We build handling cells for plants that run heavy presses and casting machines in a row. Our customers want one robot to serve the whole row, lifting parts and tools in and out from above. The floor in front of the machines must stay open for people and pallet trucks. We need a six-axis industrial arm that travels on an elevated linear track, about 30 a year.

The arm must reach over a machine's guard and also work low down, close beside the track. A second tool rides along on a rest. The halls are dusty and oily, between 5 and 40 °C, and the work is two shifts a day without daily greasing. Floors are concrete and up to 10 mm out of level over the length. This is a mid-priced capital machine: cost counts, but a stopped row costs the customer more.

Like others in this trade, we have fabrication, machining and assembly halls. We buy from foundries, forges, moulders, extruders, platers, printing bureaus, electronics firms and motion-parts catalogues.

| Need | Target or limit |
|---|---|
| Load at the tool flange | 150 kg |
| Reach, first turning axis to wrist centre | 3,300 mm |
| Travel; speed | at least 9 m; 0.5 m/s |
| Flange pointing straight down beside the track | down to 1.2 m above the floor |
| One free passage under the track | 2.3 m high, 3 m wide |
| Length, arm pointing across the track | at most 18 m |
| Total mass | at most 11 t |
| Return to a taught point, track standing | ±0.2 mm |
| Load on the tool rest | 1,000 N |
| Tool interface | ISO 9409-1-125-6-M10, 24 V, air at 6 bar |
| Supply | 400 V three-phase, 32 A |
| Safety | ISO 10218-1 |

**Design reasoning**

**What the stretched arm does to the track**

I estimate the arm at 1,200 kg and the carriage at 600 kg. With the load, 1,950 kg travels, or 19 kN; a tool on the rest adds up to 1 kN. The flange can be 3.515 m from the track's centre, so the load alone tips the carriage with 150 × 9.81 × 3.515 = 5.2 kNm. With the arm's own weight I estimate 15 kNm. This moment, more than the weight, sizes the beam.

**Main choices**

| Question | Chosen | Alternative | Why it loses |
|---|---|---|---|
| Shoulder | 750 mm ahead of the turning axis | over that axis | links must total 3,300 instead of 2,550; the load's moment at the shoulder rises from 4.1 to 5.2 kNm |
| Supports | three columns, 4.5 m apart | two, 9 m apart | eight times the sag; the mass limit leaves little for a stiffer beam |
| | | one every 3 m | feet 700 wide leave a 2.3 m passage |
| Track drive | rack and pinion | 50 mm ball screw | over 9 m it whirls near 75 rpm; 0.5 m/s at 40 mm lead needs 750 |
| A5 and A6 motors | behind the elbow | at the wrist | 17 kg × 9.81 × 1.5 m further out adds 250 Nm at the shoulder |

**Reaching out and down**

750 + 1,350 + 1,200 gives the reach. The shoulder stands 3,735 above the floor and clear of the 950 wide carriage, so the link arm can point 70° below level. With the forearm hanging, the flange is at 3,735 − 1,350 sin 70° − 1,200 − 215 = 1,051 mm. The link arm stands on one side only, so the forearm swings past it. Level, the arm's axis is 3.7 m up; the buyer must say how high the guards are.

**A beam that carries a twist**

Two 300 × 200 × 8 tubes lie 600 apart, each with a 55 × 110 rail seat welded on top. With the arm stretched, one side takes about 19/2 + 15/0.6 = 35 kN. As a simple 4.5 m span (I = 243 × 10⁶ mm⁴) it sags 1.3 mm. The other side lifts, and the tool sinks about 11 mm between columns. This repeats with the same load, so points are taught at their own stations. On a 9 m span it would be nearly 90 mm.

The size 45 rails lie on their sides, so their screw holes don't face up into falling dirt. Groove shoulders 4 high take the weight instead of the screws. Six blocks carry the carriage. The worst sees about 15/0.79/3 + 19/6 = 10 kN at rest with the arm across the track, and about 12 with it diagonal, against 78.

The cable chain's loop runs up to 1.9 m beyond the carriage at the left end. The beam overhangs there, which the 18 m limit allows. Hollow M36 screws level each foot and head by ±6 mm, and the anchor or stud passes through them.

**Torque, axis by axis**

| Axis | Rated output | What it meets |
|---|---|---|
| Track | 14 Nm × 16 × 0.95 / 42.4 mm = 5.0 kN | 2.6 m/s² on 1,950 kg |
| A1 | 26 × 190 × 0.85 = 4.2 kNm | about 1 rad/s² stretched (estimated 4,300 kg m²) |
| A2 | 26 × 250 × 0.85 = 5.52 kNm | about 3.5 kNm after the balancer (estimate) |
| A3 | 22 × 220 × 0.85 = 4.11 kNm | load 2.1 + wrist 1.2 = 3.3 kNm; the forearm's own weight, still to be worked out, may add at most 0.8 |
| A4 | 1.04 kNm | 150 kg, 0.70 m off its axis |
| A5 | 1.00 kNm | 150 kg, 0.68 m from the wrist centre |
| A6 | 0.64 kNm | 150 kg, 0.43 m off its axis |

The wrist values leave out the wrist's own weight. Peak torque is twice the rated. The cycloidal reducers bring their own main bearings and sit last in each of the arm's drives, so play in belts and gears is divided by the ratio.

Without help, A2 would hold over 9 kNm. A hydropneumatic balancer pulls 30 kN on a lever of 0.216 m and returns 6.5 kNm with the link arm level. It gives nothing when the link arm is upright; there the motor alone holds a level forearm and its load.

**Three shafts through one forearm**

The wrist motors drive nested shafts of 40, 25 and 12 mm. No motor cable crosses A4, which can therefore turn ±350°. Held only at its ends, the 12 mm shaft would whirl near 1,160 rpm, but A6 needs 4,070. Two bronze bushes cut its span to a third and raise the whirl to about 10,000; the three shafts as one whirl at 5,300, which governs. The A4 and A5 motor belts have little spare: 22 Nm of peak torque on a 35 mm radius pulls 630 N, against 650 allowed, which the belt maker has to confirm.

**Materials and processes at 30 a year**

Sand patterns pay at this number; dies don't. Ten kilos at the wrist cost A2 250 Nm, so the castings change from iron to aluminium at the elbow.

| Pieces | Material | Process and what it asks |
|---|---|---|
| Columns, beam modules, platform frame | S235 | sawn tube and cut plate, welded; track seats milled after welding |
| Carriage plate, cheeks | S235 | cut, milled, screwed together |
| Base, rotating column, link arm | ductile iron | sand-cast; 1.5° draft, 5 mm stock on machined faces |
| Arm housing, wrist housing, swing body | aluminium A356 | sand-cast, same draft; 3 to 6 mm stock |
| Arm extension, motor plate, oil pan, panel | aluminium 6061-T6 | turned, or cut and milled |
| Wrist shafts, tool flange, balancer pins | 42CrMo4 | turned or sawn, milled; shafts and pins ground |
| Bearing cartridges, cable sleeve, seal holders | C45 | turned; seal lands on cartridges and sleeve hardened and ground |
| A2 and A3 end stops | S355 | flame-cut, milled |
| Rail covers, troughs, service box | DC01 | laser-cut, bent, powder-coated |
| Hub caps, wrist covers | PA12 | sintered; no tooling |
| Resolver board | FR4 | etched, assembled, lacquered |

Rails, racks, motors, reducers, bearings, belts, mitre gears, balancer, chain and cabinet are bought.

**Cables and air**

The chain carries a screened cable for each motor. Inside the arm, leads rise through a 104 mm bore in A1. Those for A3 to A6 go round the column in a hose, run inside the link arm and cross the elbow. The tool's air and 24 V lines have a hose of their own over the forearm.

**Stopping**

Every motor has a spring brake, and the cabinet has a two-channel stop circuit. At 0.6 m/s the carriage brings 350 J to an 80 × 80 polyurethane buffer. Padded stops limit A2 and A3. A1 has threads for stops that suit the cell.

**Building and servicing it**

Columns are levelled and anchored first, then the modules are dowelled and bolted. Rails, racks and carriage follow, and the arm is built upward from its base. The wrist is assembled on the bench with its shafts and slid in from the front; pulleys and belts go on from behind. Wrist motors slide in slots to tighten their belts, which are checked through a covered window. A lubricator feeds the track pinion through a felt gear. Gear rooms have fill and drain plugs, and every axis has bushes for a mastering gauge.

**Check against the brief**

| Target | Verdict |
|---|---|
| 150 kg | not shown at rest until A3's sum has the forearm's weight; fast moves at full reach are limited, see below |
| Reach | met, 3,300 mm |
| Travel; speed | met, 10.39 m between buffers against 9; 0.6 m/s against 0.5, at 2,160 of 4,500 motor rpm |
| Low work | met, 1.05 m against 1.2 |
| Passage | met, 2.62 m under the joint screws against 2.3, 3.8 m between feet against 3, in the bay without the cabinet |
| Length | met, 15.9 m against 18, with the platform at its end position |
| Mass | 10.1 t estimated against 11 (track 5.2, columns 2.9, arm 1.2, carriage 0.6, cabinet 0.2); to be weighed |
| Return to point | to be tested |
| Tool rest | met for 1,000 N; one strut alone, 94 × 10 at its foot, bears under 90 MPa, against 235 at yield, with its share of the platform's weight |
| Floor 10 mm out | met, 12 mm between feet |
| Tool interface | met, six M10 on a 125 mm circle, with 24 V and 6 bar lines to the tool |
| Supply | met, 16 kVA or 23 A against 32; the motors total 29 kW and can't all give full power together |
| ISO 10218-1 | provisions made; assessment to come |
| Two shifts, dirt, 5 to 40 °C | to be tested |
| Cost | not costed; to be priced at 30 a year before release |

Two weak spots remain. Fast A2 moves with full load at full reach need an estimated 11.1 kNm against a peak of 11.04, so the controller must limit acceleration there. After a full-speed crash into the A2 stop, its outer dowel holes may have yielded, and it must be inspected. That stays open: thicker dowels or a stronger steel for the stop must be worked out before release.

design.py (build123d, millimetres) builds the pieces and their assembly, and ends with product, the parts list, where each made piece names the folder of its shop programs. Its other words: bodies: what moves as one, the first standing still; joins: how the copies of a body hold; joints: a tree, each at 0 in the pose drawn; stops: copies that meet at the end of a range; loops: pins that close a linkage; couples: gears, screws, belts and cables; order: each copy with the way it comes from, and how far; show: about six seconds of the product at work; stands: false if it is held, hung or bolted down; mounted: what a wall, door or bench holds; yearly: how many are made in a year; spec: the ratings, loads, sizes and flows of such a product; drives: what moves each axis; tools: tool points with their payload; harnesses: wires and cables with their ends, holds and runs, cut to length. Part 1 of 6:

FILE: design.py
"""Six-axis shelf arm (150 kg, 3,300 mm reach) on an elevated linear track."""

import functools
import math
from bisect import bisect
from itertools import accumulate
from typing import NamedTuple

from build123d import *


X, Y, Z = Vector(1, 0, 0), Vector(0, 1, 0), Vector(0, 0, 1)
SIDES = (-1, 1)
STOCK = 5  # on the machined faces of castings
DRAFT = 1.5
LEAD, RAMP = 0.5, 1.5  # lead-in chamfer of seats and spigots; depth of the 30 degree lead-in of a bore that an O-ring or a seal enters
CORD, CORD_GROOVE = 2, (1.55, 2.7)  # O-rings, and depth and width of their grooves (ISO 3601-2)
PRESS, GEAR_FIT, BEARING_FIT, CUP_FIT = 0.04, 0.015, 0.01, 0.02  # interference of the track pinion, mitre gears, bearing rings and needle cups
ALU_FIT = 0.04  # of outer rings in aluminium: they stay tight at 60 C
FLOAT_FIT = 0.02  # play (G7) of the pilot bearing's outer ring, which comes in on the idler shaft's nose and floats
THIN_PRESS, PINCH = 0.02, 0.015  # the A5 pinion on its tube, and how far it closes the needle bearing's seat
CLAMP_HOLE = 7  # for the screws that hold work on the machine table

# Columns, from the middle of the foot; tubes are (wide, high, wall, corner radius)
COLUMN_X = (-4500, 0, 4500)
PLATE = 25
PLATE_CORNER = 50
FOOT = (700, 1300, 40)
HEAD = (700, 1000)
COLUMN_TUBE = (300, 300, 8, 16)
BRACE_TUBE = (200, 200, 6, 12)
HALF_CORE = COLUMN_TUBE[0] / 2
CORE_TOP = 2300
HEAD_Z = CORE_TOP + COLUMN_TUBE[1]
FOOT_TUBE_LONG, HEAD_TUBE_LONG, CAP = 435, 760, 8
LOWER_BRACE, UPPER_BRACE, TOE = (920, 24.5), (860, 14.5), 8  # rise, lean; what comes off the feather edge
TALL_GUSSET, FOOT_GUSSET, HEAD_GUSSET, END_GUSSET = (190, 1000), (185, 250), (180, 275), (105, 275)
TALL_GUSSET_Y, FOOT_GUSSET_Y, HEAD_GUSSET_Y = (-115, 115), (-370, 370), (-345, 0, 345)
# Feet and heads are levelled by hollow screws, 6 up or down; the anchor or stud passes through each, and its nut clamps the setting.
JACK, JACK_HEAD, JACK_NUT, JACK_TRAVEL, JACK_GAP = (36, 2), (46, 16), (50, 12), 6, 10  # thread and pitch; flats and height; the gap under the foot plate is grouted on site
JACK_BORE = {20: 24, 24: 27}
JACK_TOP = JACK_NUT[1] + JACK_TRAVEL + JACK_HEAD[1]
LEVELLING_PAD, ANCHOR_HOLE, ANCHOR_TOP = (140, 10), 28, 130
FOOT_Z = LEVELLING_PAD[1] + JACK_GAP
FOOT_TOP = FOOT_Z + FOOT[2]
ANCHORS = [(a * 280, b * y) for a in SIDES for b in SIDES for y in (245, 550)]
HEAD_BOLTS = [(a * x, b * y) for a in SIDES for b in SIDES for x, y in ((150, 450), (305, 450), (305, 260))]
HEAD_STUD, HEAD_STUD_TOP = 150, 22  # the outer studs stand proud of the sole plate, the inner ones end under the beam
VENT = 8

# Beam
END_MODULE, SHORT_MODULE, LONG_MODULE = 1050, 4000, 4500
MODULES = (END_MODULE, LONG_MODULE, LONG_MODULE, SHORT_MODULE, END_MODULE)
JOINT_X = list(accumulate(MODULES, initial=-8660))
MODULE_X = [x + long / 2 for x, long in zip(JOINT_X, MODULES)]
BEAM_TUBE = (200, 300, 8, 16)
BEAM_Y = 300
BEAM_BOTTOM = HEAD_Z + JACK_GAP + 2 * PLATE
BEAM_Z = BEAM_BOTTOM + BEAM_TUBE[1] / 2
BEAM_TOP = BEAM_BOTTOM + BEAM_TUBE[1]
ROW_HOLE, ROW_PITCH, ROW_Z = 12, 100, 118
FLANGE_WIDE = 940
FLANGE_BOLT_Y, FLANGE_BOLT_Z = 437, (-100, 0, 100)
FLANGE_BOLTS = [(s * FLANGE_BOLT_Y, z) for s in SIDES for z in FLANGE_BOLT_Z] + [(s * 160, z) for s in SIDES for z in (-110, 0)]
JOINT_PAD = (700, 960)  # of the two halves together
PAD_SCREWS = [(x, s * BEAM_Y) for s in SIDES for x in (120, 300)]
FLANGE_DOWEL, FLANGE_DOWELS = 20, [(s * FLANGE_BOLT_Y, 50) for s in SIDES]  # reamed with the two modules lined up and bolted together
CROSS_TUBE = (120, 120, 8, 16)
CROSS_PITCH = 1000
RAIL_SEAT, RACK_SEAT, SKIM = (55, 110), (25, 60), 2  # bars (the pinion's tips pass 5 beside the rack's), and what is milled off the track's faces after welding
SHOULDER_HIGH, GROOVE_PLAY = 4, 0.04  # rails and blocks lie in grooves, whose shoulders take weight and uplift
# The bars of a module are butt-welded through their whole section, by enclosed arc between copper shoes as crane rails are, and ground flush: 29 MPa of stress range, where such a weld lasts at 55.
RAIL_SEATS = {"Long": LONG_MODULE - 2 * END_MODULE, "Short": SHORT_MODULE - 2 * END_MODULE, "End": END_MODULE}  # in lengths that one set-up can mill
RAIL_LAP = 420  # one rail bridges each joint and runs so far past the next welds, so that rails butt only on solid bar
RACK_SEATS = {"Long": LONG_MODULE / 2, "Short": SHORT_MODULE / 2}
RAIL_Y, RAIL_Z = 375, 3035  # foot and middle of a rail, which lies on its side
RAIL, RAIL_PITCH, RAIL_GRIP = (45, 38), 105, 21  # size 45 profile rail, ISO 12090-1
BLOCK, BLOCK_HOLES, BLOCK_X = (140, 86, 70), 60, (-585, 0, 585)
SEAT_Y = RAIL_Y + SHOULDER_HIGH - RAIL_SEAT[0] / 2
RACK_Y, RACK_Z = RAIL_SEAT[0] / 2 - SEAT_Y - 1, BEAM_TOP + RACK_SEAT[1]  # back, in a rebate of the rail seat, and underside
RACK_SEAT_Y = (RAIL_SEAT[0] + RACK_SEAT[0]) / 2 - SEAT_Y
RACK_LONG, RACK_WIDE, RACK_LINE, RACK_PITCH, RACK_HOLE, RACK_GRIP = 1000, 40, 35, 125, 12, 31
RACK_X = [JOINT_X[1] + 2250 + RACK_LONG * k for k in range(11)]  # as far as the pinion goes; no two racks butt on a joint
MODULE, PINION_TEETH, RACK_TEETH = 4, 20, 75
TOOTH_PITCH = RACK_LONG / RACK_TEETH
HELIX = math.acos(math.pi * MODULE / TOOTH_PITCH)
PINION_R = PINION_TEETH * TOOTH_PITCH / math.tau
COVER, COVER_Y, COVER_PITCH, SHORT_COVER = (106, 18, 2), 330, 850, 440  # wide, high, sheet
COVER_BLOCK, COVER_SCREW_X, COVER_SCREW_Y = (80, 36, 10), 22, SEAT_Y - COVER_Y
COVER_X = [-8550 + COVER_PITCH * k for k in range(18)]
COVER_Z = BEAM_TOP + RAIL_SEAT[1] + COVER_BLOCK[2]
TROUGH, TROUGH_LIP, TROUGH_LONG, SHORT_TROUGH, TROUGH_SCREW_Y = (232, 126, 3), 24, 2000, 800, 60  # 3 of play beside the chain; the walls end 4 under the carriage
TROUGH_X = [-7440 + TROUGH_LONG * k for k in range(7)]
TROUGH_Z = BEAM_TOP
CROSS_X = [TROUGH_X[0] + CROSS_PITCH * (k - 0.5) for k in range(15)]
CHAIN, CHAIN_Y, CHAIN_R, CHAIN_LOOP_X, CHAIN_FIXED_X = (220, 92), 70, 240, -5315, -1800
FIXED_TIE_X, MOVING_TIE_X, LOOM_D = -1775, -715, 44.5  # strain reliefs and the cables in them
CHAIN_LUG, ANCHOR_LUG, END_LINK = (-25, 126), (25, 80), 50  # screws of the moving and the fixed end
GLIDE_X = [CHAIN_FIXED_X + END_LINK + TROUGH_LONG * (k + 0.5) for k in range(4)]  # past the fixed end, rails carry the upper run at the height of the lower
BUFFER, STOP_Y, STOP_X = 80, -140, (CROSS_X[3], CROSS_X[-1])  # the carriage stops over the first column, and the beam beyond carries only the chain's loop
STOP_BLOCK, DOG, DOG_X, DOG_SCREW_X = (120, 80, 110), (330, 80, 95), 150, (-135, -45, 45, 135)
CABINET, CABINET_AT = (800, 600, 1800), (-3635, 290)

# Carriage and platform; x from the A1 axis, z from the floor
CARRIAGE_X = -1285
CARRIAGE, CARRIAGE_TOP = (1330, 950, 40), 3130
CHEEK, CHEEK_COVER, CHEEK_COVER_SCREW_X = (35, 110), (136, 92, 2), 56
CHEEK_Y = RAIL_Y + BLOCK[2] - SHOULDER_HIGH + CHEEK[0] / 2
CHEEK_SCREW_X, BLOCK_SCREW_SINK = [s * x for s in SIDES for x in (90, 230, 370, 510)], 14
ARM_PAD = (270, 90, 15)
DRIVE_AT = (-575, RACK_Y + RACK_LINE + PINION_R)
DRIVE_PLATE, DRIVE_SCREWS = (148, 270, 20), (104, 220)
GEARBOX_HIGH, GEARBOX_PILOT, GEARBOX_PCD, GEARBOX_FLANGE, GEARBOX_SHAFT = 160, 110, 165, 15, 40
CHAIN_BRACKET, CHAIN_BRACKET_X, CHAIN_END_X = (270, 290, 10), -695, -760
BRACKET_SCREWS = [(x, CHAIN_Y + s * 85) for x in (-640, -585) for s in SIDES]
LUBRICATOR_AT = (-500, -85)
FELT_TEETH, FELT_ANGLE, FELT_AXLE, BANJO = 16, 12, 12, 11  # a felt pinion meshes with the track's pinion and oils its flanks
FELT_R = PINION_R * FELT_TEETH / PINION_TEETH
FELT_AT = tuple(a + b for a, b in zip(DRIVE_AT, polar(PINION_R + FELT_R, FELT_ANGLE)))
FRAME_TUBE = (40, 40, 4, 8)
FRAME_X, FRAME_Y, FRAME_Z = (550, 1150, 1660), 300, 3345
POST_FOOT, POST_FOOT_SCREWS, STRUT = (210, 130, 20), [(a * 85, b * 48) for a in SIDES for b in SIDES], 10
DECK, DECK_AT = (550, 760, 8), (1405, 60)
DECK_TOP = FRAME_Z + FRAME_TUBE[1] / 2 + DECK[2]
DECK_PEGS, DECK_POSTS, DECK_ROD = [(1600, -80), (1600, 345)], [(1615, -262), (1660, 420)], (1320, 420)
PEG, PEG_STUD, DECK_POST, GUIDE_ROD = (45, 90), 20, (16, 230), (20, 60, 510, 160, 40)  # rod: diameter, rise, run, return, bend radius

# Arm axes; x across the arm, y forward, z from the underside of the base
BASE_Z = CARRIAGE_TOP + ARM_PAD[2]
A2_Y, A2_Z = 750, 590
LINK, FOREARM, DROP, HAND = 1350, 1200, 41, 215
RECESS = 5  # each carrier is centred in a recess of this depth


class Reducer(NamedTuple):
    """A cycloidal reducer. z = 0 is the flange face on the input side; the carrier's face lies at z = high."""

    d: float
    flange: float
    body: float
    spigot: float
    high: float
    carrier: float
    bore: float
    pcd: float
    m: int
    angles: tuple
    out_pcd: float
    out_m: int
    posts: tuple
    spread: tuple
    ratio: int
    kg: float
    cranks: bool = False
    through: bool = False

    @property
    def out_angles(self):
        return [post + a for post in self.posts for a in self.spread]


class Servo(NamedTuple):
    """A servo motor with brake and resolver. z = 0 is its flange face; the shaft points to +z. Rated torque in Nm."""

    square: float
    long: float
    pilot: float
    pcd: float
    m: int
    shaft: float
    reach: float
    forward: bool
    torque: float
    kg: float
    plug: int = 23


class Stop(NamedTuple):
    """A buffered end stop that the link arm's dog meets 1.5 degrees past either limit of the controller. Angles are the reducer's: the dog as drawn, and the middle of the stop;
    from that middle, the dog as it touches, the screws and the dowels. The pad is (radial, axial, long), and lies from radius inner outward and from x = top downward."""

    dog: float
    dog_wide: float
    middle: float
    touch: float
    inner: float
    top: float
    pad: tuple
    m: int
    screws: tuple
    dowels: tuple

    @property
    def r(self):
        return self.inner + self.pad[0] / 2

    @property
    def tip(self):
        return self.top - self.pad[1]


def evenly(count, first=0.0):
    return tuple(first + 360 * k / count for k in range(count))


THIRDS, CORNERS = evenly(3, 90), evenly(4, 45)
REDUCERS = {
    "A1": Reducer(540, 35, 440, 60, 70, 390, 136, 490, 16, evenly(24, 7.5), 345, 16, evenly(3, 30), (-24, -12, 0, 12, 24), 190, 95, True),
    "A2": Reducer(370, 30, 300, 50, 70, 262, 40, 338, 16, evenly(24, 7.5), 216, 16, THIRDS, (-32, -16, 0, 16, 32), 250, 55, True),
    "A3": Reducer(325, 28, 265, 45, 55, 230, 40, 298, 12, evenly(24, 7.5), 194, 12, THIRDS, (-35, -21, -7, 7, 21, 35), 220, 36, True),
    "A4": Reducer(240, 25, 190, 35, 45, 160, 56, 216, 10, tuple(a + b for a in (90, 270) for b in range(-45, 46, 15)), 128, 10, (90, 270), (-44, -22, 0, 22, 44), 119, 16, through=True),
    "A5": Reducer(200, 20, 160, 10, 57, 130, 30, 182, 8, evenly(12, 15), 104, 8, evenly(3, 60), (-30, -10, 10, 30), 119, 10, through=True),
    "A6": Reducer(165, 18, 125, 15, 38, 100, 24, 146, 8, evenly(12, 15), 64, 8, THIRDS, (-40.5, -13.5, 13.5, 40.5), 119, 5.5),
}
# Catalogue flanges: 215 circle, 130 pilot and 32 shaft (size 100 machine-tool servo); 145, 110 and 22 (130 frame); FF115 of IEC 60072. Shafts have a DIN 6885 key and a centre thread.
LARGE_SERVO = Servo(190, 310, 130, 215, 12, 32, 58, False, 26, 27, 40)
MEDIUM_SERVO = Servo(190, 262, 130, 215, 12, 32, 58, False, 22, 21)
WRIST_SERVO = Servo(130, 262, 110, 145, 8, 22, 58, True, 11, 11)
SMALL_SERVO = Servo(100, 175, 95, 115, 8, 19, 40, True, 7, 6)
TRACK_SERVO = Servo(190, 216, 130, 215, 12, 32, 58, False, 14, 18)
SERVOS = {"track": TRACK_SERVO, "A1": LARGE_SERVO, "A2": LARGE_SERVO, "A3": MEDIUM_SERVO, "A4": WRIST_SERVO, "A5": WRIST_SERVO, "A6": SMALL_SERVO}
SERVO_FLANGE, SERVO_CAP, SERVO_PILOT = 14, 40, 3.5
KEYS, DRAW_WEB = {19: (6, 2.5), 22: (6, 2.5), 32: (10, 3)}, 7  # width and height over the shaft; what lies under the draw screw of a hub
SEAL = (45, 62, 8)  # DIN 3760 shaft seal on each input gear
# Squeezed by half, a pad takes 7.5 J a cm3: 3,050 J on A2 and 1,300 J on A3, for a crash at full speed and load. The drives' peak torque presses them with 12 and 16 MPa.
STOPS = {"A2": Stop(35, 50, 150, 83.5, 188, 212, (80, 55, 100), 8, (7.5, 22.5, 37.5, 52.5), (15, 45)),
         "A3": Stop(267.5, 44, 15, 41, 169, 218, (60, 45, 70), 6, (7.5, 22.5, 37.5), (15, 30))}
STOP_DOWEL_HOLE = 12.4  # in the reducer's flange: the dowels are pressed into the stop only, and bear here in shear before the screws do
STOP_DOWEL, STOP_DOWEL_DEPTH, DOG_RIB = (12, 45), 20, (24, 285)  # the dog of A2 stands on an ear of the hub, and a rib (thick, top) inside the link arm backs that of A3
MASTERING_BUSH = (6, 10, 10)  # DIN 179
CIRCLIPS = {25: (23.9, 30, 1.2), 40: (37.5, 46, 1.75), 68: (71, 61, 2.5), 100: (103.5, 92, 3)}  # DIN 471 and 472: groove, free edge at the mean width, thickness
SPOT_FACE = 2

# Base
BASE_FOOT, BASE_CORNER, BASE_FLANGE, BASE_TOP = 820, 220, 35, 290
BASE_OUTSIDE = [(402, 30), (322, 165), (268, 198), (265, BASE_TOP + STOCK)]
BASE_INSIDE = [(352, 30), (378, 42), (310, 152), (246, 186), (238, 212), (216, 230)]
FORK_PADS = (776, 240, 105)
BASE_BOLT_R, BASE_BOLT_SPREAD, BASE_PIN_R, BASE_PIN = 445, 12, 450, 20
BOX_WIDE, BOX_HIGH, BOX_Y, BOX_LEAN, BOX_WALL = 370, 330, -510, 12, 14
PANEL, PANEL_MID, PANEL_WINDOW = (350, 320, 6), 168, (290, 250)
PANEL_SCREWS = [(a * 161, y) for a in SIDES for y in (-143, 0, 143)] + [(0, -143), (0, 143)]
BOARD, BOARD_AT, BOARD_HOLES, BOARD_LIFT = (120, 200, 1.6), (80, 0), [(s * 54, y) for s in SIDES for y in (-94, 0, 94)], 15
BOARD_CORNER, BOARD_SOCKETS, SOCKET_NECK = 6, [(-42, 84 - 24 * k) for k in range(8)], (16, 12)  # seven resolvers, then supply and data; the sealed sockets reach through the panel
SOCKET_LEG = (7, 1.6)  # the two legs of a socket's shell: from its middle, and their holes
BOARD_COVER, BOARD_ROOM, COVER_LAND = (150, 270, 25), 21, 1.5  # the land lies between the board's pocket and the O-ring
BOARD_COVER_SCREWS = [(s * 70, y) for s in SIDES for y in (-120, -40, 40, 120)]
HOOD_HIGH, HOOD_ENTRIES = 120, {"Hood": (27, 18, (102, 69, 36)), "Wrist hood": (36, 22, (69,))}  # flats, bore and heights of the screen-clamping glands: three M25, or one M32 with an insert for three cables
PAN, PAN_ROOM, PAN_PCD, SLEEVE_SEAL = (434, 35), (408, 20), 422, (115, 140, 12)  # oil pan of A1 and its DIN 3760 seal, which goes in and out from below, through the connector box
SLEEVE_CONE = (109.5, 8)  # DIN 3760 lead-in of the sleeve's hardened land
BRIDGE, BRIDGE_Y, BRIDGE_SCREW_Y, BRIDGE_CLAMP_Y = (50, 340, 8), -285, (-430, -385), -140
DRAIN_ANGLE, DRAIN_Z, DRAIN_PIPE = 165, 22, 72  # A1 is drained and filled from outside the base, through a pipe in the pan
SIGNAL_SOCKETS, AIR_INLET_AT = [(x, -110) for x in (-88, -24, -56)], (-120, -110)  # data, track resolver, tool
PANEL_EARTH, EARTH_POST = (-125, -30), 12

# Rotating column; rows are (y, z0, z1, x0, x1, fullness, parting)
COLUMN_ROWS = [(-410, 515, 670, -32, 215, 4, 0), (-330, 480, 690, -60, 220, 4.5, 0), (-200, 420, 692, -160, 223, 5, 0), (0, 385, 685, -227, 227, 5, 0),
               (160, 392, 700, -218, 218, 5, 0), (320, 425, 765, -188, 185, 6, 0), (520, 425, 805, -150, 148, 6, 0), (750, 400, 790, -108, 136, 6, 0)]
COLUMN_WALL = 16
TAIL_CORE_ROWS = [(-370, 516, 672, -42, 214, 4, 0), (-310, 486, 678, -69, 217, 4, 0), (-200, 432, 688, -160, 223, 4, 0)]  # the core follows the hollow flank of the tail
TURNTABLE_R, COLLAR_R, TUB_R, TUB_FLOOR, A1_MOTOR_Y, A1_MOTOR_ROOM = 270, 216, 196, 402, 160, 142
SHOULDER_R, SHOULDER_BACK, A2_MOTOR_X = 208, -120, -90
SLEEVE_D, SLEEVE_WALL, SEAL_CARRIER, MOTOR_PAD, MOTOR_EAR = 116, 6, 14, 226, 16
PIVOT_Y, LEVER, BALANCER_X, PIN_FACE, PIN_D, EYE_WIDE = -350, 220, 330, 292, 50, 66
PIN_ROOT, PIN_CORE, PIN_DEEP, PIN_COLLAR, PIN_BOSS, PIN_CAP = 60, 48, 68, (74, 5), 52, 10
SHRINK_FIT = 0.09  # H7/u6: the pins go in frozen, up to the collar, and grip with 60 MPa at least; the balancer's 30 kN take 37 off at the mouth
PIN_GROOVE, PIN_LOCK = (52, 9), (12, 25, 8.5, 6)  # round the middle of each root, and the ISO 4028 screw whose dog point lies in it: thread, length, point and its length
HUB_GRIP = 42  # under the heads of the carrier screws
COLUMN_PADS = [(-340, 674, 56, 56, -20, 190), (-28, 492, 130, 68, 0, 237), (445, 745, 100, 70, 0, 180)]  # y, z, long, high, x0, x1: on the tail, on the flank, behind the shoulder
CLAMP_LUGS = [(-330, 464, -90), (370, 409, -90), (968, 590, 0)]  # y, z and the way that they point; cast on, to hold the casting on its side

# Link arm, from A2; rows are (z, y0, y1, x0, x1, fullness, parting)
LINK_X = 215
LINK_ROWS = [(z, -w, w, x0, x1, (5, 6), 250) for z, w, x0, x1 in (
    (-188, 188, 224, 286), (20, 187, 224, 290), (130, 178, 224, 352), (260, 168, 225, 422), (420, 160, 228, 452), (700, 150, 232, 460),
    (1020, 140, 230, 432), (1180, 146, 226, 386), (1340, 158, 224, 332), (1508, 158, 224, 322))]
LINK_WALL = 15
CORE_HOLES, CORE_HOLE, CORE_COVER, CORE_COVER_X = (420, 1010), 100, 150, 222
SERVICE_BOX, SERVICE_BOX_AT, BOX_SHEET = (275, 355, 150), (455, -15, 228), 2  # wide, high, deep; middle of its back
BOX_PAD_Z, BOX_SCREWS, BOX_PORT = 325, (130, 90), 60
TRUNK_D, SHOULDER_HOSE_D, ELBOW_HOSE_D = 63.4, 38.7, 47.8  # conduits of 48, 29 and 36 bore
GLAND_LEAN, GLAND_BORE, GLAND_COLLAR = (18, 35), 54, 52
SHOULDER_CAP, ELBOW_CAP, HUB_CAP_X, CAP_WALL = 256, 224, 262, 4

# Arm housing, from A3; rows as for the column
ARM_ROWS = [(-150, -196, 122, -84, 98, 6, 0), (-60, -195, 148, -112, 114, 5, 0), (60, -186, 152, -120, 120, 4, 0), (200, -170, 118, -118, 118, 3, 0),
            (380, -159, 80, -117, 117, 2.3, 0), (560, -157, 75, -116, 116, 2.1, 0), (765, -156, 74, -115, 115, 2, 0)]
ARM_WALL = 14
ARM_BACK, ARM_FRONT, ARM_R, ELBOW_R, A3_MOTOR_X, BULKHEAD_Y = -170, 780, 120, 166, -85, -98
MOTOR_PLATE, REAR_BEARING_Y, LIFTING_EYE = 20, -77, 20
MOTOR_SLIDE, NUT_POCKET = (-8, 2), (16, 12)  # each wrist motor goes in with its belt slack, and slides outward in slots to tighten it
BELT_WINDOW, BELT_COVER, BELT_COVER_SCREWS = 78, (124, 39, 2), [(s * 53, 0) for s in SIDES]  # through it the belts are laid on and their tension is measured
WRIST_MOTORS = {"A4": (0, 85), "A5": (0, -85), "A6": (-125, 0)}  # x, z from the forearm's axis
BELT_Y = {"A4": -112, "A5": -135, "A6": -158}
MOTOR_PLATE_SCREWS = [(79, 85), (-85, 116), (79, -85), (-85, -116), (0, 164), (0, -164), (-186, 0), (79, 0)]
EXTENSION, EXTENSION_WEB, EXTENSION_PILOT, EXTENSION_PCD = 150, 20, 130, 164
GUIDE_TUBE, GUIDE_TUBE_AT, GUIDE_BALL = (66, 920), (485, 240), 134

# Wrist, from its centre
CROSS_Y = -170
WRIST_BACK, WRIST_FLANGE_R = -230, 98
FAR_CHEEK, NEAR_CHEEK, CHEEK_TAIL = (-70, -150, 120), (80, 140, 88), 58  # inner face, rim, radius
CHEEK_FLOOR, CHEEK_RIM = 97, 17
SWING_X, SWING_R, SWING_FRONT = (-65, 77), 74, 156
SWING_ROOM_X, CROSS_R, CROSS_ROOM_R, SWING_BEARING_X = -29, 49, 35, 51
CARTRIDGE_D, CARTRIDGE_NOSE, CARTRIDGE_FLANGE, CARTRIDGE_PCD = 66, 46, (88, 6), 77
CARTRIDGE_GROOVE = 88  # for its O-ring
TRUNNION, SWING_SEAL = 64.99, (65, 100, 10)  # the cartridge's nose is hardened and ground for a 16013 bearing and the DIN 3760 seal of the A5 joint
# Mitre gears: module, teeth, front and back from the apex. With a load factor of 2.25 the flanks of A6 bear 860 MPa at rated torque and 1,220 at the peak, those of A5 800 and 1,130; they last at 1,500.
SMALL_BEVEL, LARGE_BEVEL = (2, 22, 15, 29), (2.5, 24, 24, 42)
SMALL_SEAT, LARGE_SEAT, PINION_RECESS = 12, 16, 33.1  # the thrust bearing of A6 lies in the A5 pinion, this far from the apex
PINION_SHOULDER, PINION_BACK = 36, 48  # between them the A5 pinion's hub carries the front bearing
TUBE_SEAL, INNER_SEAL, HOLDER_NOSE = (25, 40, 7), (12, 18, 3), (54, 8)  # they close the cross room to the rear; the holder's nose lies in the bore of the A4 carrier
# Belts are AT5 (ISO 17396) in high-power polyurethane with steel cords. At full speed their teeth carry 650 N (16 wide) and 810 N (20 wide); the motors' peak torque pulls 630 and 690 N.
BELT_PITCH, BELT_BACK, BELT_WIDE, PULLEY_WIDE, ARM_PULLEYS = 5, 1.5, 16, 20, {"A4": 44, "A5": 44, "A6": 40}
WRIST_BELT, WRIST_BELT_WIDE, WRIST_PULLEY, WRIST_PULLEY_WIDE = 545, 20, 40, 24
NEAR_PULLEY, FAR_PULLEY = 107, 130
ROLLER_D, ROLLER_POST, ROLLER_THROW, ROLLER_AT = 40, 20, 3, ((-113, 33.5), (-78, 32.5))  # far and near; each bends its belt in by 20, and its eccentric sets 3 of length
RETAINER, THRUST_WASHER, THRUST_BEARING, SPINDLE_SEAL = 2, (12.2, 24, 1.5), (12.1, 26, 4), (20, 35, 6)
FLAT = 1  # depth of the driving flat on each shaft
BEARINGS = {"6004": (20, 42, 12), "6008": (40, 68, 15), "16013": (65, 100, 11), "6900": (10, 22, 6), "6909": (45, 68, 12), "HK1216": (12, 18, 16), "HK2516": (25, 32, 16)}
BEARING_PLAY = {"6004": "C3", "6008": "C4", "16013": "CN", "6900": "C3", "6909": "C4"}  # radial clearance, ISO 5753-1: the fits of both rings take up most of it
TOOL_FLANGE, TOOL_PCD, TOOL_PILOT, TOOL_RECESS = 160, 125, 80, 8  # ISO 9409-1-125-6-M10


# ---------------------------------------------------------------- features

STANDING, HANGING = (Align.CENTER, Align.CENTER, Align.MIN), (Align.CENTER, Align.CENTER, Align.MAX)
PITCH = {3: 0.5, 4: 0.7, 5: 0.8, 6: 1, 8: 1.25, 10: 1.5, 12: 1.75, 16: 2, 20: 2.5, 24: 3}
CLEAR = {3: 3.4, 4: 4.5, 5: 5.5, 6: 6.6, 8: 9, 10: 11, 12: 13.5, 16: 17.5, 20: 22, 24: 25}
SINK = {8: 15, 10: 18, 12: 20, 16: 26}
CUTS = []


def tan(degrees):
    return math.tan(math.radians(degrees))


def polar(r, degrees):
    return r * math.cos(math.radians(degrees)), r * math.sin(math.radians(degrees))


def spot(x=0.0, y=0.0, z=0.0, up=Z, across=None):
    """A place whose z points along up."""
    return Plane((x, y, z), across or (Y if abs(up.X) > 0.01 else X), up).location


def around(at, pcd, angles, z=0.0):
    return [at * Pos(*polar(pcd / 2, a), z) for a in angles]


def corners(at, wide, long, z=0.0):
    return [at * Pos(a * wide / 2, b * long / 2, z) for a in SIDES for b in SIDES]


def spaced(long, pitch, margin):
    """As many stations as fit into a length, evenly about its middle."""
    count = int((long - 2 * margin) // pitch) + 1
    return [(k - (count - 1) / 2) * pitch for k in range(count)]


def flipped(at):
    return at * Rot(180, 0, 0)


class Holes(NamedTuple):
    """Like holes, each from its place downward. kind: drill, flat (counterbore, spot face), ream or tap."""

    places: list
    d: float
    depth: float
    kind: str = "drill"
    blind: bool = False
    fine: float = 0

    @property
    def pitch(self):
        return self.fine or PITCH[self.d]

    @property
    def drilled(self):
        return self.depth + (2 * self.pitch if self.kind == "tap" and self.blind else 0)


class Seat(NamedTuple):
    """A round milled seat that stands on its place. Inside inner it is already open; stock lies on its floor. sealed: rubber passes its mouth."""

    at: Location
    d: float
    deep: float
    inner: float = 0
    stock: float = 0
    fit: bool = False
    sealed: bool = False

    @property
    def lead(self):
        """Depth and half angle of the lead-in."""
        return (RAMP, 30) if self.sealed else (LEAD, 45)


class Relief(NamedTuple):
    """A step that is milled along an arc, between the diameters inner and d, to the angle on either side of x; it stands on its place."""

    at: Location
    d: float
    deep: float
    inner: float
    angle: float


class Pocket(NamedTuple):
    """A pocket with round corners that stands on its place. With a rim, it is only a groove of that width inside its outline."""

    at: Location
    long: float
    wide: float
    corner: float
    deep: float
    rim: float = 0


class Facing(NamedTuple):
    """A flat face, milled over a rectangle about its place."""

    at: Location
    long: float
    wide: float
    stock: float


class Groove(NamedTuple):
    """A straight groove along the x of its place, open at both ends; floor and flanks are finished."""

    at: Location
    long: float
    wide: float
    stock: float


class Oblong(NamedTuple):
    """A slot with round ends, from its place downward; long lies between their centres."""

    at: Location
    long: float
    wide: float
    deep: float


class RingGroove(NamedTuple):
    """A groove round a bore or shaft of diameter land; it stands on its place."""

    at: Location
    d: float
    wide: float
    land: float


def machine(*cuts):
    """Takes holes, seats and facings out of the part in hand, and notes them for its programs."""
    for cut in cuts:
        CUTS.append(cut)
        if isinstance(cut, Holes):
            with Locations(*cut.places):
                Cylinder(cut.d / 2, cut.depth, align=HANGING, mode=Mode.SUBTRACT)
                if cut.drilled > cut.depth:
                    Cylinder((cut.d - cut.pitch) / 2, cut.drilled, align=HANGING, mode=Mode.SUBTRACT)
        elif isinstance(cut, Seat):
            with Locations(cut.at):
                Cylinder(cut.d / 2, cut.deep, align=STANDING, mode=Mode.SUBTRACT)
            if cut.fit:
                deep, angle = cut.lead
                with Locations(cut.at * Pos(0, 0, cut.deep - deep)):
                    Cone(cut.d / 2, cut.d / 2 + deep * tan(angle), deep, align=STANDING, mode=Mode.SUBTRACT)
        elif isinstance(cut, Relief):
            add(rod(cut.d, 0, cut.deep, cut.at), mode=Mode.SUBTRACT)
        elif isinstance(cut, Pocket):
            island = [rounded_loop(cut.long - 2 * cut.rim, cut.wide - 2 * cut.rim, cut.corner - cut.rim)] if cut.rim else []
            add(cut.at * Solid.extrude(Face(rounded_loop(cut.long, cut.wide, cut.corner), island), Z * cut.deep), mode=Mode.SUBTRACT)
        elif isinstance(cut, RingGroove):
            root = rod(cut.d, 0, cut.wide, cut.at)
            add(root if cut.d > cut.land else rod(cut.land + 1, 0, cut.wide, cut.at) - root, mode=Mode.SUBTRACT)
        elif isinstance(cut, Oblong):
            add(lozenge([(s * cut.long / 2, 0, cut.wide / 2) for s in SIDES], -cut.deep, cut.at), mode=Mode.SUBTRACT)
        else:
            with Locations(cut.at):
                Box(cut.long, cut.wide, cut.stock, align=STANDING, mode=Mode.SUBTRACT)


def piece(make):
    """Builds a piece once, and keeps its machined features with it as .cuts."""

    @functools.cache
    @functools.wraps(make)
    def built(*sizes):
        first = len(CUTS)
        part = make(*sizes)
        part.cuts = CUTS[first:]
        return part

    return built


def turned(outline, at=Pos()):
    """A solid of revolution about the z of a place, from (radius, z) corners."""
    face = Face(Wire.make_polygon([(r, 0, z) for r, z in outline]))
    return at * Solid.revolve(face, 360, Axis.Z)


def rod(d, z0, z1, at=Pos()):
    return at * Pos(0, 0, min(z0, z1)) * Solid.make_cylinder(d / 2, abs(z1 - z0))


def boss(r, high, at):
    """A round boss that stands on its place and has radius r at its top."""
    return at * Solid.make_cone(r + high * tan(DRAFT), r, high)


def rounded_loop(long, wide, corner):
    return hull(*[(a * (long / 2 - corner), b * (wide / 2 - corner), corner) for a, b in ((-1, -1), (1, -1), (1, 1), (-1, 1))])


def hull(*circles):
    """The outline round (x, y, r) circles, which are given counter-clockwise. One with a negative radius presses in from outside."""
    normals = []
    for (x0, y0, r0), (x1, y1, r1) in zip(circles, circles[1:] + circles[:1]):
        normals.append(math.degrees(math.atan2(y1 - y0, x1 - x0) - math.acos((r0 - r1) / math.hypot(x1 - x0, y1 - y0))))
    on = lambda c, a: Vector(c[0], c[1]) + Vector(*polar(c[2], a))
    edges = []
    for k, c in enumerate(circles):
        a, b = normals[k - 1], normals[k]
        edges.append(Edge.make_three_point_arc(on(c, a), on(c, a + (b - a) % math.copysign(360, c[2]) / 2), on(c, b)))
        edges.append(Edge.make_line(on(c, b), on(circles[(k + 1) % len(circles)], b)))
    return Wire(edges)


def lozenge(circles, high, at, draft=0.0):
    """The hull of circles, raised from its place; it narrows by the draft."""
    top = [(x, y, r - abs(high) * tan(draft)) for x, y, r in circles]
    if not draft:
        return at * Solid.extrude(Face(hull(*circles)), Z * high)
    return at * Solid.make_loft([hull(*circles), Pos(0, 0, high) * hull(*top)], True)


def gable(at, reach=400):
    """What lies over a face that stands across the parting x = 0: taking it away gives the face its draft."""
    drop = reach * tan(DRAFT)
    corners = [(-reach, -drop), (0, 0), (reach, -drop), (reach, reach), (-reach, reach)]
    return at * Solid.extrude(Face(Wire.make_polygon([(x, -reach, z) for x, z in corners])), Y * 2 * reach)


def section(x, y0, y1, z0, z1, n, mid, slope):
    """The outline across X at x: y0 to y1 wide at height mid, z0 to z1 high. n: 2 an ellipse, 6 nearly square. Both halves lean in from mid by slope."""
    y, half, edges = (y0 + y1) / 2, (y1 - y0) / 2, []
    for high, power in zip((z1 - mid, z0 - mid), n):
        lean = min(slope * abs(high), 0.6 * half)
        turns = [k * math.pi / 400 for k in range(401)]
        rise = [abs(math.sin(t)) ** (2 / power) if 0 < k < 400 else 0 for k, t in enumerate(turns)]
        fine = [Vector(x, y + (half - lean * r) * math.copysign(abs(math.cos(t)) ** (2 / power), math.cos(t)), mid + high * r) for t, r in zip(turns, rise)]
        run = [0, *accumulate((b - a).length for a, b in zip(fine, fine[1:]))]
        spots = [(bisect(run, s := run[-1] * k / 12) - 1, s) for k in range(1, 12)]
        points = [fine[0], *(fine[i] + (fine[i + 1] - fine[i]) * ((s - run[i]) / (run[i + 1] - run[i])) for i, s in spots), fine[-1]]
        ways = [Vector(0, -lean, way * high).normalized() * (run[-1] / 12) for way in (1, -1)]
        edges.append(Edge.make_spline(points, ways, parameters=list(range(13)), scale=False))
    return Wire(edges)


def core_section(x, y0, y1, z0, z1, n):
    """The same outline for a sand core, as 32 flats round it"""
    normals, step = [polar(1, a) for a in evenly(32)], math.sin(math.tau / 32)
    powers = [n[v < 0] / (n[v < 0] - 1) for _, v in normals]
    flats = [(u, v, (abs(u * (y1 - y0) / 2) ** q + abs(v * (z1 - z0) / 2) ** q) ** (1 / q) - 3) for (u, v), q in zip(normals, powers)]
    return Wire.make_polygon([(x, (y0 + y1) / 2 + (a * v1 - b * v0) / step, (z0 + z1) / 2 + (b * u0 - a * u1) / step) for (u0, v0, a), (u1, v1, b) in zip(flats, flats[1:] + flats[:1])])


def rounded(row, depth, how):
    """Rows that close an end over depth: a "dome", a barrel about "z", or "flat" with an edge of that radius."""
    x, y0, y1, z0, z1, n, mid = row
    y, out = (y0 + y1) / 2, []
    for f in (0.12, 0.2, 0.3, 0.4, 0.5, 0.6, 0.7, 0.8, 0.87, 0.93, 0.97, 0.99, 1):
        fy, fz = {"dome": (f, f), "z": (f, 1 - (1 - f) ** 4 * 0.5), "flat": (1, 1)}[how]
        edge = abs(depth) * (1 - f) * (how == "flat")
        out.append((x + depth * (1 - math.sqrt(1 - f * f)), y + (y0 - y) * fy + edge, y + (y1 - y) * fy - edge, mid + (z0 - mid) * fz + edge, mid + (z1 - mid) * fz - edge, n, mid))
    return out


def even(rows):
    """Rows at even steps, on curves that pass through the given ones and never overshoot them."""
    flat = [(*r[:5], *(r[5] if isinstance(r[5], tuple) else (r[5], r[5])), r[6]) for r in rows]
    steps = [math.hypot(b[0] - a[0], max(abs(v - u) for u, v in zip(a[1:5], b[1:5]))) for a, b in zip(flat, flat[1:])]
    rates = [[(v - u) / h for u, v in zip(a, b)] for a, b, h in zip(flat, flat[1:], steps)]
    slopes = [rates[0], *([2 * p * q / (p + q) if p * q > 0 else 0 for p, q in zip(a, b)] for a, b in zip(rates, rates[1:])), rates[-1]]
    out, count = [], min(max(round(sum(steps) / 45), 16), 40)
    for i in range(count):
        s, k = i * sum(steps) / (count - 1), 0
        while k < len(steps) - 1 and s > steps[k]:
            s, k = s - steps[k], k + 1
        t, h = s / steps[k], steps[k]
        r = [(1 + 2 * t) * (1 - t) ** 2 * a + t * (1 - t) ** 2 * h * p + t * t * (3 - 2 * t) * b + t * t * (t - 1) * h * q for a, b, p, q in zip(flat[k], flat[k + 1], slopes[k], slopes[k + 1])]
        out.append((*r[:5], (r[5], r[6]), r[7]))
    return out


def sculpted(rows, at, wall=0.0, start=None, end=None):
    """A smooth solid along the X of a plane through rows (x, y0, y1, z0, z1, n, mid), or the room inside its wall."""
    if wall:
        near = [(rows[max(k - 1, 0)], rows[min(k + 1, len(rows) - 1)]) for k in range(len(rows))]
        rows = [(r[0], *(r[i] + wall * math.hypot(1, (b[i] - a[i]) / (b[0] - a[0])) * (1 if i % 2 else -1) for i in range(1, 5)), min(4, r[5]) if not isinstance(r[5], tuple) else (3, 5), (r[3] + r[4]) / 2) for r, (a, b) in zip(rows, near)]
    if start:
        rows = rounded(rows[0], *start) + rows[1:]
    if end:
        rows = rows[:-1] + rounded(rows[-1], -end[0], end[1])[::-1]
    rows = even(rows)
    if wall:
        return Solid.make_loft([at * core_section(*r[:6]) for r in rows], True)
    near = [(rows[max(k - 1, 0)], rows[min(k + 1, len(rows) - 1)]) for k in range(len(rows))]
    steep = [min(math.hypot(1, max(abs(b[1] - a[1]), abs(b[2] - a[2])) / (b[0] - a[0])), 4) for a, b in near]
    return Solid.make_loft([at * section(*r, tan(DRAFT) * s) for r, s in zip(rows, steep)])


def block(x0, x1, y0, y1, z0, z1):
    return Solid.make_box(x1 - x0, y1 - y0, z1 - z0, Plane((x0, y0, z0)))


def flatted(d, z0, z1):
    """A shaft end, or its bore, with the driving flat toward +x."""
    return rod(d, z0, z1) - block(d / 2 - FLAT, d, -d, d, z0, z1)


def keyed(d, z0, z1, tight=0.0):
    """A motor's shaft with its key toward +x, or the bore for it."""
    wide, high = KEYS[d]
    return rod(d - tight, z0, z1) + block(0, d / 2 + high + 0.3 * bool(tight), -wide / 2, wide / 2, z0, z1)


def driving_flat(d, z0, z1):
    return Facing(spot(d / 2 - FLAT, 0, (z0 + z1) / 2, X, Z), z1 - z0, d, 2 * FLAT)


def plate(outline, thick, *cuts):
    """A flat piece on z = 0."""
    with BuildPart() as part:
        extrude(outline, thick, Z)
        machine(*cuts)
    return part.part


def length_of(section, long, *cuts):
    """A length of tube (wide, high, wall, corner) or flat bar (wide, high), about the x axis."""
    with BuildPart() as part:
        with BuildSketch(Plane.YZ):
            if len(section) == 2:
                Rectangle(*section)
            else:
                wide, high, wall, corner = section
                RectangleRounded(wide, high, corner)
                RectangleRounded(wide - 2 * wall, high - 2 * wall, corner - wall, mode=Mode.SUBTRACT)
        extrude(amount=long / 2, both=True)
        machine(*cuts)
    return part.part


def channel(wide, high, sheet, long):
    """A bent U along x that lies on z = 0; the inner radius is one thickness."""
    with BuildPart() as part:
        with BuildSketch(Plane.YZ):
            with Locations((0, high)):
                RectangleRounded(wide, 2 * high, 2 * sheet)
                RectangleRounded(wide - 2 * sheet, 2 * (high - sheet), sheet, mode=Mode.SUBTRACT)
                Rectangle(wide, high, align=(Align.CENTER, Align.MIN), mode=Mode.SUBTRACT)
        extrude(amount=long / 2, both=True)
    return part.part


def on_top(points, z):
    return [spot(x, y, z) for x, y in points]


# ---------------------------------------------------------------- columns

CORE_LONG = CORE_TOP - FOOT_TOP
FOOT_EARTH = spot(200, 470, FOOT[2])
CORE_CLAMP_Z = (-500, 700)  # from the middle of the core


@piece
def make_foot_plate():
    with BuildSketch() as outline:
        RectangleRounded(*FOOT[:2], PLATE_CORNER)
        Circle(60, mode=Mode.SUBTRACT)  # grout hole
    return plate(outline.sketch, FOOT[2], Holes(on_top(ANCHORS, FOOT[2]), JACK[0], FOOT[2], "tap", fine=JACK[1]), Holes([FOOT_EARTH], 8, 18, "tap", True))


@piece
def make_levelling_pad():
    with BuildSketch() as outline:
        Circle(LEVELLING_PAD[0] / 2)
        Circle(ANCHOR_HOLE / 2, mode=Mode.SUBTRACT)
    return plate(outline.sketch, LEVELLING_PAD[1])


@piece
def make_head_plate():
    with BuildSketch() as outline:
        RectangleRounded(*HEAD, PLATE_CORNER)
    return plate(outline.sketch, PLATE, Holes(on_top(HEAD_BOLTS, PLATE), JACK[0], PLATE, "tap", fine=JACK[1]))


@piece
def make_column_core():
    return length_of(COLUMN_TUBE, CORE_LONG, Holes(on_top([(x, 0) for x in CORE_CLAMP_Z], HALF_CORE), 8, COLUMN_TUBE[2], "tap"))


@piece
def make_foot_tube():
    return length_of(COLUMN_TUBE, FOOT_TUBE_LONG)


@piece
def make_head_tube():
    return length_of(COLUMN_TUBE, HEAD_TUBE_LONG)


@piece
def make_tube_cap():
    with BuildSketch() as outline:
        RectangleRounded(COLUMN_TUBE[0] - CAP, COLUMN_TUBE[1] - CAP, COLUMN_TUBE[3] - CAP / 2)
    return plate(outline.sketch, CAP, Holes([spot(z=CAP)], 8, CAP, "tap"))  # vent, and thread for a cable clamp


def brace(rise, lean):
    """Its outer wall lies at +y and runs from x = 0 to the toe of the long mitre."""
    half, long = BRACE_TUBE[0] / 2, rise / polar(1, lean)[0]
    with BuildPart() as part:
        add(Pos((long - TOE) / 2) * length_of(BRACE_TUBE, long - TOE))
        split(bisect_by=Plane((0, half, 0), z_dir=(*polar(1, lean), 0)))
        split(bisect_by=Plane((long, half, 0), z_dir=(*polar(1, 90 + lean), 0)))
    return part.part


@piece
def make_lower_brace():
    return brace(*LOWER_BRACE)


@piece
def make_upper_brace():
    return brace(*UPPER_BRACE)


def gusset(wide, high, nose=15):
    with BuildSketch() as outline:
        Polygon((0, 0), (wide, 0), (wide, nose), (nose, high), (0, high), align=None)
    return plate(outline.sketch, PLATE)


@piece
def make_tall_gusset():
    return gusset(*TALL_GUSSET)


@piece
def make_foot_gusset():
    return gusset(*FOOT_GUSSET)


@piece
def make_head_gusset():
    return gusset(*HEAD_GUSSET)


@piece
def make_end_gusset():
    return gusset(*END_GUSSET)


# ---------------------------------------------------------------- beam


def rail_stations(long):
    return spaced(long, RAIL_PITCH, 20)


def rack_stations(long):
    return spaced(long, RACK_PITCH, 60)


def side_beam(module):
    wide, high, wall, _ = BEAM_TUBE
    rows = [spot(x, -wide / 2, s * ROW_Z, -Y) for s in SIDES for x in spaced(module, ROW_PITCH, 100)[::s]]
    under = [spot(s * (module / 2 - x), 0, -high / 2, -Z) for s in SIDES for x, y in PAD_SCREWS if y > 0]
    return length_of(BEAM_TUBE, module - 2 * PLATE, Holes(rows, ROW_HOLE, wall), Holes(under, 8, wall, "tap"))

def rail_seat(long):
    """A middle bar carries a rail of its own, and the ends of two joint rails."""
    laps = [s * (long - RAIL_LAP) / 2 + x for s in SIDES for x in rail_stations(RAIL_LAP)]
    stations = rail_stations(long) if long == END_MODULE else sorted(rail_stations(long - 2 * RAIL_LAP) + laps)
    floor = spot(0, SEAT_Y - RAIL_Y, RAIL_Z - BEAM_TOP - RAIL_SEAT[1] / 2, -Y)
    rebate = Groove(spot(0, SEAT_Y + RACK_Y, RACK_SEAT[1] / 2 + 1, Y), long, RAIL_SEAT[1] - RACK_SEAT[1] + 2, SKIM)
    return length_of(RAIL_SEAT, long, Groove(floor, long, RAIL[0] + GROOVE_PLAY, SHOULDER_HIGH), rebate,
                     Holes([floor * Pos(x) for x in stations], 12, 24, "tap", True))


def rack_seat(long):
    return length_of(RACK_SEAT, long, Holes(on_top([(x, RACK_Y + RACK_HOLE - RACK_SEAT_Y) for x in rack_stations(long)], RACK_SEAT[1] / 2), 8, 18, "tap", True))


@piece
def make_long_side_beam():
    return side_beam(LONG_MODULE)


@piece
def make_short_side_beam():
    return side_beam(SHORT_MODULE)


@piece
def make_end_side_beam():
    return side_beam(END_MODULE)


@piece
def make_long_rail_seat():
    return rail_seat(RAIL_SEATS["Long"])


@piece
def make_short_rail_seat():
    return rail_seat(RAIL_SEATS["Short"])


@piece
def make_end_rail_seat():
    return rail_seat(RAIL_SEATS["End"])


@piece
def make_long_rack_seat():
    return rack_seat(RACK_SEATS["Long"])


@piece
def make_short_rack_seat():
    return rack_seat(RACK_SEATS["Short"])


@piece
def make_cross_tube():
    return length_of(CROSS_TUBE, 2 * BEAM_Y - BEAM_TUBE[0], Holes([spot(z=-CROSS_TUBE[1] / 2, up=-Z)], 8, CROSS_TUBE[2], "tap"),
                     Holes(on_top([(CHAIN_Y + s * TROUGH_SCREW_Y, 0) for s in SIDES], CROSS_TUBE[1] / 2), 6, CROSS_TUBE[2], "tap"))


@piece
def make_joint_flange():
    with BuildSketch() as outline:
        Rectangle(FLANGE_WIDE, BEAM_TUBE[1])
        RectangleRounded(220, 200, 30, mode=Mode.SUBTRACT)  # cable way
        with Locations(*[(s * BEAM_Y, 0) for s in SIDES]):
            RectangleRounded(130, 220, 30, mode=Mode.SUBTRACT)
        with Locations(*FLANGE_BOLTS):
            Circle(CLEAR[20] / 2, mode=Mode.SUBTRACT)
    return plate(outline.sketch, PLATE, Facing(spot(up=-Z), FLANGE_WIDE, BEAM_TUBE[1], SKIM), Facing(spot(z=PLATE), FLANGE_WIDE, BEAM_TUBE[1], SKIM),
                 Holes(on_top(FLANGE_BOLTS, PLATE), CLEAR[20], PLATE), Holes(on_top(FLANGE_DOWELS, PLATE), FLANGE_DOWEL, PLATE, "ream"), mastering_seats("Joint flange"))


@piece
def make_joint_pad():
    with BuildSketch() as outline:
        RectangleRounded(*JOINT_PAD, 20)
        RectangleRounded(520, 440, 40, mode=Mode.SUBTRACT)
        split(bisect_by=Plane.YZ)
    return plate(outline.sketch, PLATE, Holes(on_top(PAD_SCREWS, PLATE), CLEAR[8], PLATE),
                 Holes(on_top([(x, math.copysign(445, y)) for x, y in HEAD_BOLTS if x > 0 and abs(y) > 400], PLATE), CLEAR[20], PLATE))


@piece
def make_sole_plate():
    with BuildSketch() as outline:
        RectangleRounded(*HEAD, PLATE_CORNER)
        RectangleRounded(480, 360, 40, mode=Mode.SUBTRACT)
    return plate(outline.sketch, PLATE, Holes(on_top(HEAD_BOLTS, PLATE), 20, PLATE, "tap"))


@piece
def make_cover_block():
    long, wide, high = COVER_BLOCK
    return length_of((wide, high), long, Holes(on_top([(s * COVER_SCREW_X, 0) for s in SIDES], high / 2), 6, high, "tap"))


def rail_cover(pitch):
    with BuildPart() as cover:
        add(channel(*COVER, pitch - 16))
        with Locations(*[(s * (pitch / 2 - COVER_SCREW_X), COVER_SCREW_Y) for s in SIDES]):
            Hole(CLEAR[6] / 2)
    return cover.part


@piece
def make_rail_cover():
    return rail_cover(COVER_PITCH)


@piece
def make_short_rail_cover():
    return rail_cover(SHORT_COVER)


TROUGH_NUTS = [(FIXED_TIE_X, 0), *[(CHAIN_FIXED_X + ANCHOR_LUG[0], s * ANCHOR_LUG[1]) for s in SIDES]]


def lipped_channel(long):
    """The trough's section: a U whose walls end in outward lips."""
    wide, high, sheet = TROUGH
    with BuildPart() as part:
        add(channel(wide, high - 2 * sheet, sheet, long))
        for s in SIDES:
            add(spot(0, s * (wide - sheet), high, -Z) * channel(wide, 3 * sheet, sheet, long))
        Box(long, wide + 2 * TROUGH_LIP, high, align=STANDING, mode=Mode.INTERSECT)
    return part.part


@piece
def make_trough():
    with BuildPart() as trough:
        add(lipped_channel(TROUGH_LONG - 4))
        with GridLocations(CROSS_PITCH, 2 * TROUGH_SCREW_Y, 2, 2):
            Hole(CLEAR[6] / 2)
        with BuildSketch():  # drain and cable way
            SlotOverall(500, 100)
        extrude(amount=TROUGH[2], mode=Mode.SUBTRACT)
        machine(Holes(on_top([(x - TROUGH_X[3], y) for x, y in TROUGH_NUTS], TROUGH[2]), CLEAR[6], TROUGH[2]))
    return trough.part


SHORT_TROUGH_X = TROUGH_X[-1] + (TROUGH_LONG + SHORT_TROUGH) / 2


@piece
def make_short_trough():
    with BuildPart() as trough:
        add(lipped_channel(SHORT_TROUGH - 4))
        with Locations(*[(CROSS_X[-1] - SHORT_TROUGH_X, s * TROUGH_SCREW_Y) for s in SIDES]):
            Hole(CLEAR[6] / 2)
    return trough.part


BUFFER_SEAT = spot(STOP_BLOCK[0] / 2, 0, (STOP_BLOCK[2] - BUFFER) / 2, X)


@piece
def make_stop_block():
    return length_of(STOP_BLOCK[1:], STOP_BLOCK[0], Holes([BUFFER_SEAT], 12, 26, "tap", True))


# ---------------------------------------------------------------- carriage and platform

CHEEK_SCREWS = [(x, s * CHEEK_Y) for s in SIDES for x in sorted(CHEEK_SCREW_X)]
BLOCK_SCREWS = [(x + a * BLOCK_HOLES / 2, b * BLOCK_HOLES / 2) for x in BLOCK_X for a in SIDES for b in SIDES]
CHEEK_Z = CARRIAGE_TOP - CARRIAGE[2] - CHEEK[1] / 2
CHEEK_COVERS, CHEEK_COVER_SCREWS = [spot(x, -CHEEK[0] / 2, RAIL_Z - CHEEK_Z + 4, -Y) for x in BLOCK_X], [(s * CHEEK_COVER_SCREW_X, 0) for s in SIDES]
POST_SCREWS = [(FRAME_X[0] + x, s * FRAME_Y + y) for x, y in POST_FOOT_SCREWS for s in SIDES]
CARRIAGE_CLAMPS, CARRIAGE_EARTH = [(-455, -190), (-330, -440)], (-520, 110)
PAD_BOLT_OUT, PAD_BOLT_ACROSS = polar(BASE_BOLT_R, BASE_BOLT_SPREAD)
POST_LONG = FRAME_Z - FRAME_TUBE[1] / 2 - CARRIAGE_TOP - POST_FOOT[2]


@piece
def make_carriage_plate():
    thick = CARRIAGE[2]
    with BuildSketch() as outline:
        RectangleRounded(*CARRIAGE[:2], 8)
        with Locations((DRIVE_AT[0], DRIVE_AT[1] + 14)):  # the pinion passes beside the rail cover
            SlotOverall(128, 100, rotation=90, mode=Mode.SUBTRACT)
    tapped = on_top(POST_SCREWS + BRACKET_SCREWS, thick) + corners(spot(*DRIVE_AT, thick), *DRIVE_SCREWS)
    return plate(outline.sketch, thick, Holes(on_top(BASE_BOLTS, thick), 24, thick, "tap"), Holes(on_top(BASE_PINS, thick), BASE_PIN, thick, "ream"),
                 Holes(on_top(CHEEK_SCREWS, thick), CLEAR[12], thick),
                 Holes(tapped, 12, 24, "tap", True), Holes(on_top([*CARRIAGE_CLAMPS, CARRIAGE_EARTH], thick), 8, 18, "tap", True),
                 Holes([spot(DOG_X + x, STOP_Y, 0, -Z) for x in DOG_SCREW_X], 16, 28, "tap", True), Holes(on_top([LUBRICATOR_AT], thick), 16, thick, "tap", fine=1.5),
                 Holes([spot(*FELT_AT, 0, -Z)], 10, 20, "tap", True))


@piece
def make_stop_dog():
    return length_of(DOG[1:], DOG[0], Holes(on_top([(x, 0) for x in DOG_SCREW_X], DOG[2] / 2), CLEAR[16], DOG[2]))


@piece
def make_carriage_cheek():
    side = [spot(x, -CHEEK[0] / 2, RAIL_Z - CHEEK_Z + z, -Y) for x, z in BLOCK_SCREWS]
    return length_of(CHEEK, CARRIAGE[0], Groove(spot(0, CHEEK[0] / 2 - SHOULDER_HIGH, RAIL_Z - CHEEK_Z, Y), CARRIAGE[0], BLOCK[1] + GROOVE_PLAY, SHOULDER_HIGH),
                     Holes(side, CLEAR[10], CHEEK[0]), Holes(side, SINK[12], BLOCK_SCREW_SINK, "flat", True), mastering_seats("Carriage cheek"),
                     Holes([cover * p for cover in CHEEK_COVERS for p in on_top(CHEEK_COVER_SCREWS, 0)], 5, 10, "tap", True),
                     Holes(on_top([(x, 0) for x in CHEEK_SCREW_X], CHEEK[1] / 2), 12, 28, "tap", True))


def cover_plate(size, screws, m):
    with BuildSketch() as outline:
        RectangleRounded(*size[:2], 4)
        with Locations(*screws):
            Circle(CLEAR[m] / 2, mode=Mode.SUBTRACT)
    return plate(outline.sketch, size[2])


@piece
def make_cheek_cover():
    return cover_plate(CHEEK_COVER, CHEEK_COVER_SCREWS, 5)


@piece
def make_arm_pad():
    long, wide, thick = ARM_PAD
    with BuildSketch() as outline:
        RectangleRounded(long, wide, 15)
    return plate(outline.sketch, thick, Holes(on_top([(s * PAD_BOLT_ACROSS, 0) for s in SIDES], thick), CLEAR[24], thick),
                 Holes([spot(0, BASE_PIN_R - PAD_BOLT_OUT, thick)], BASE_PIN + 1, thick))
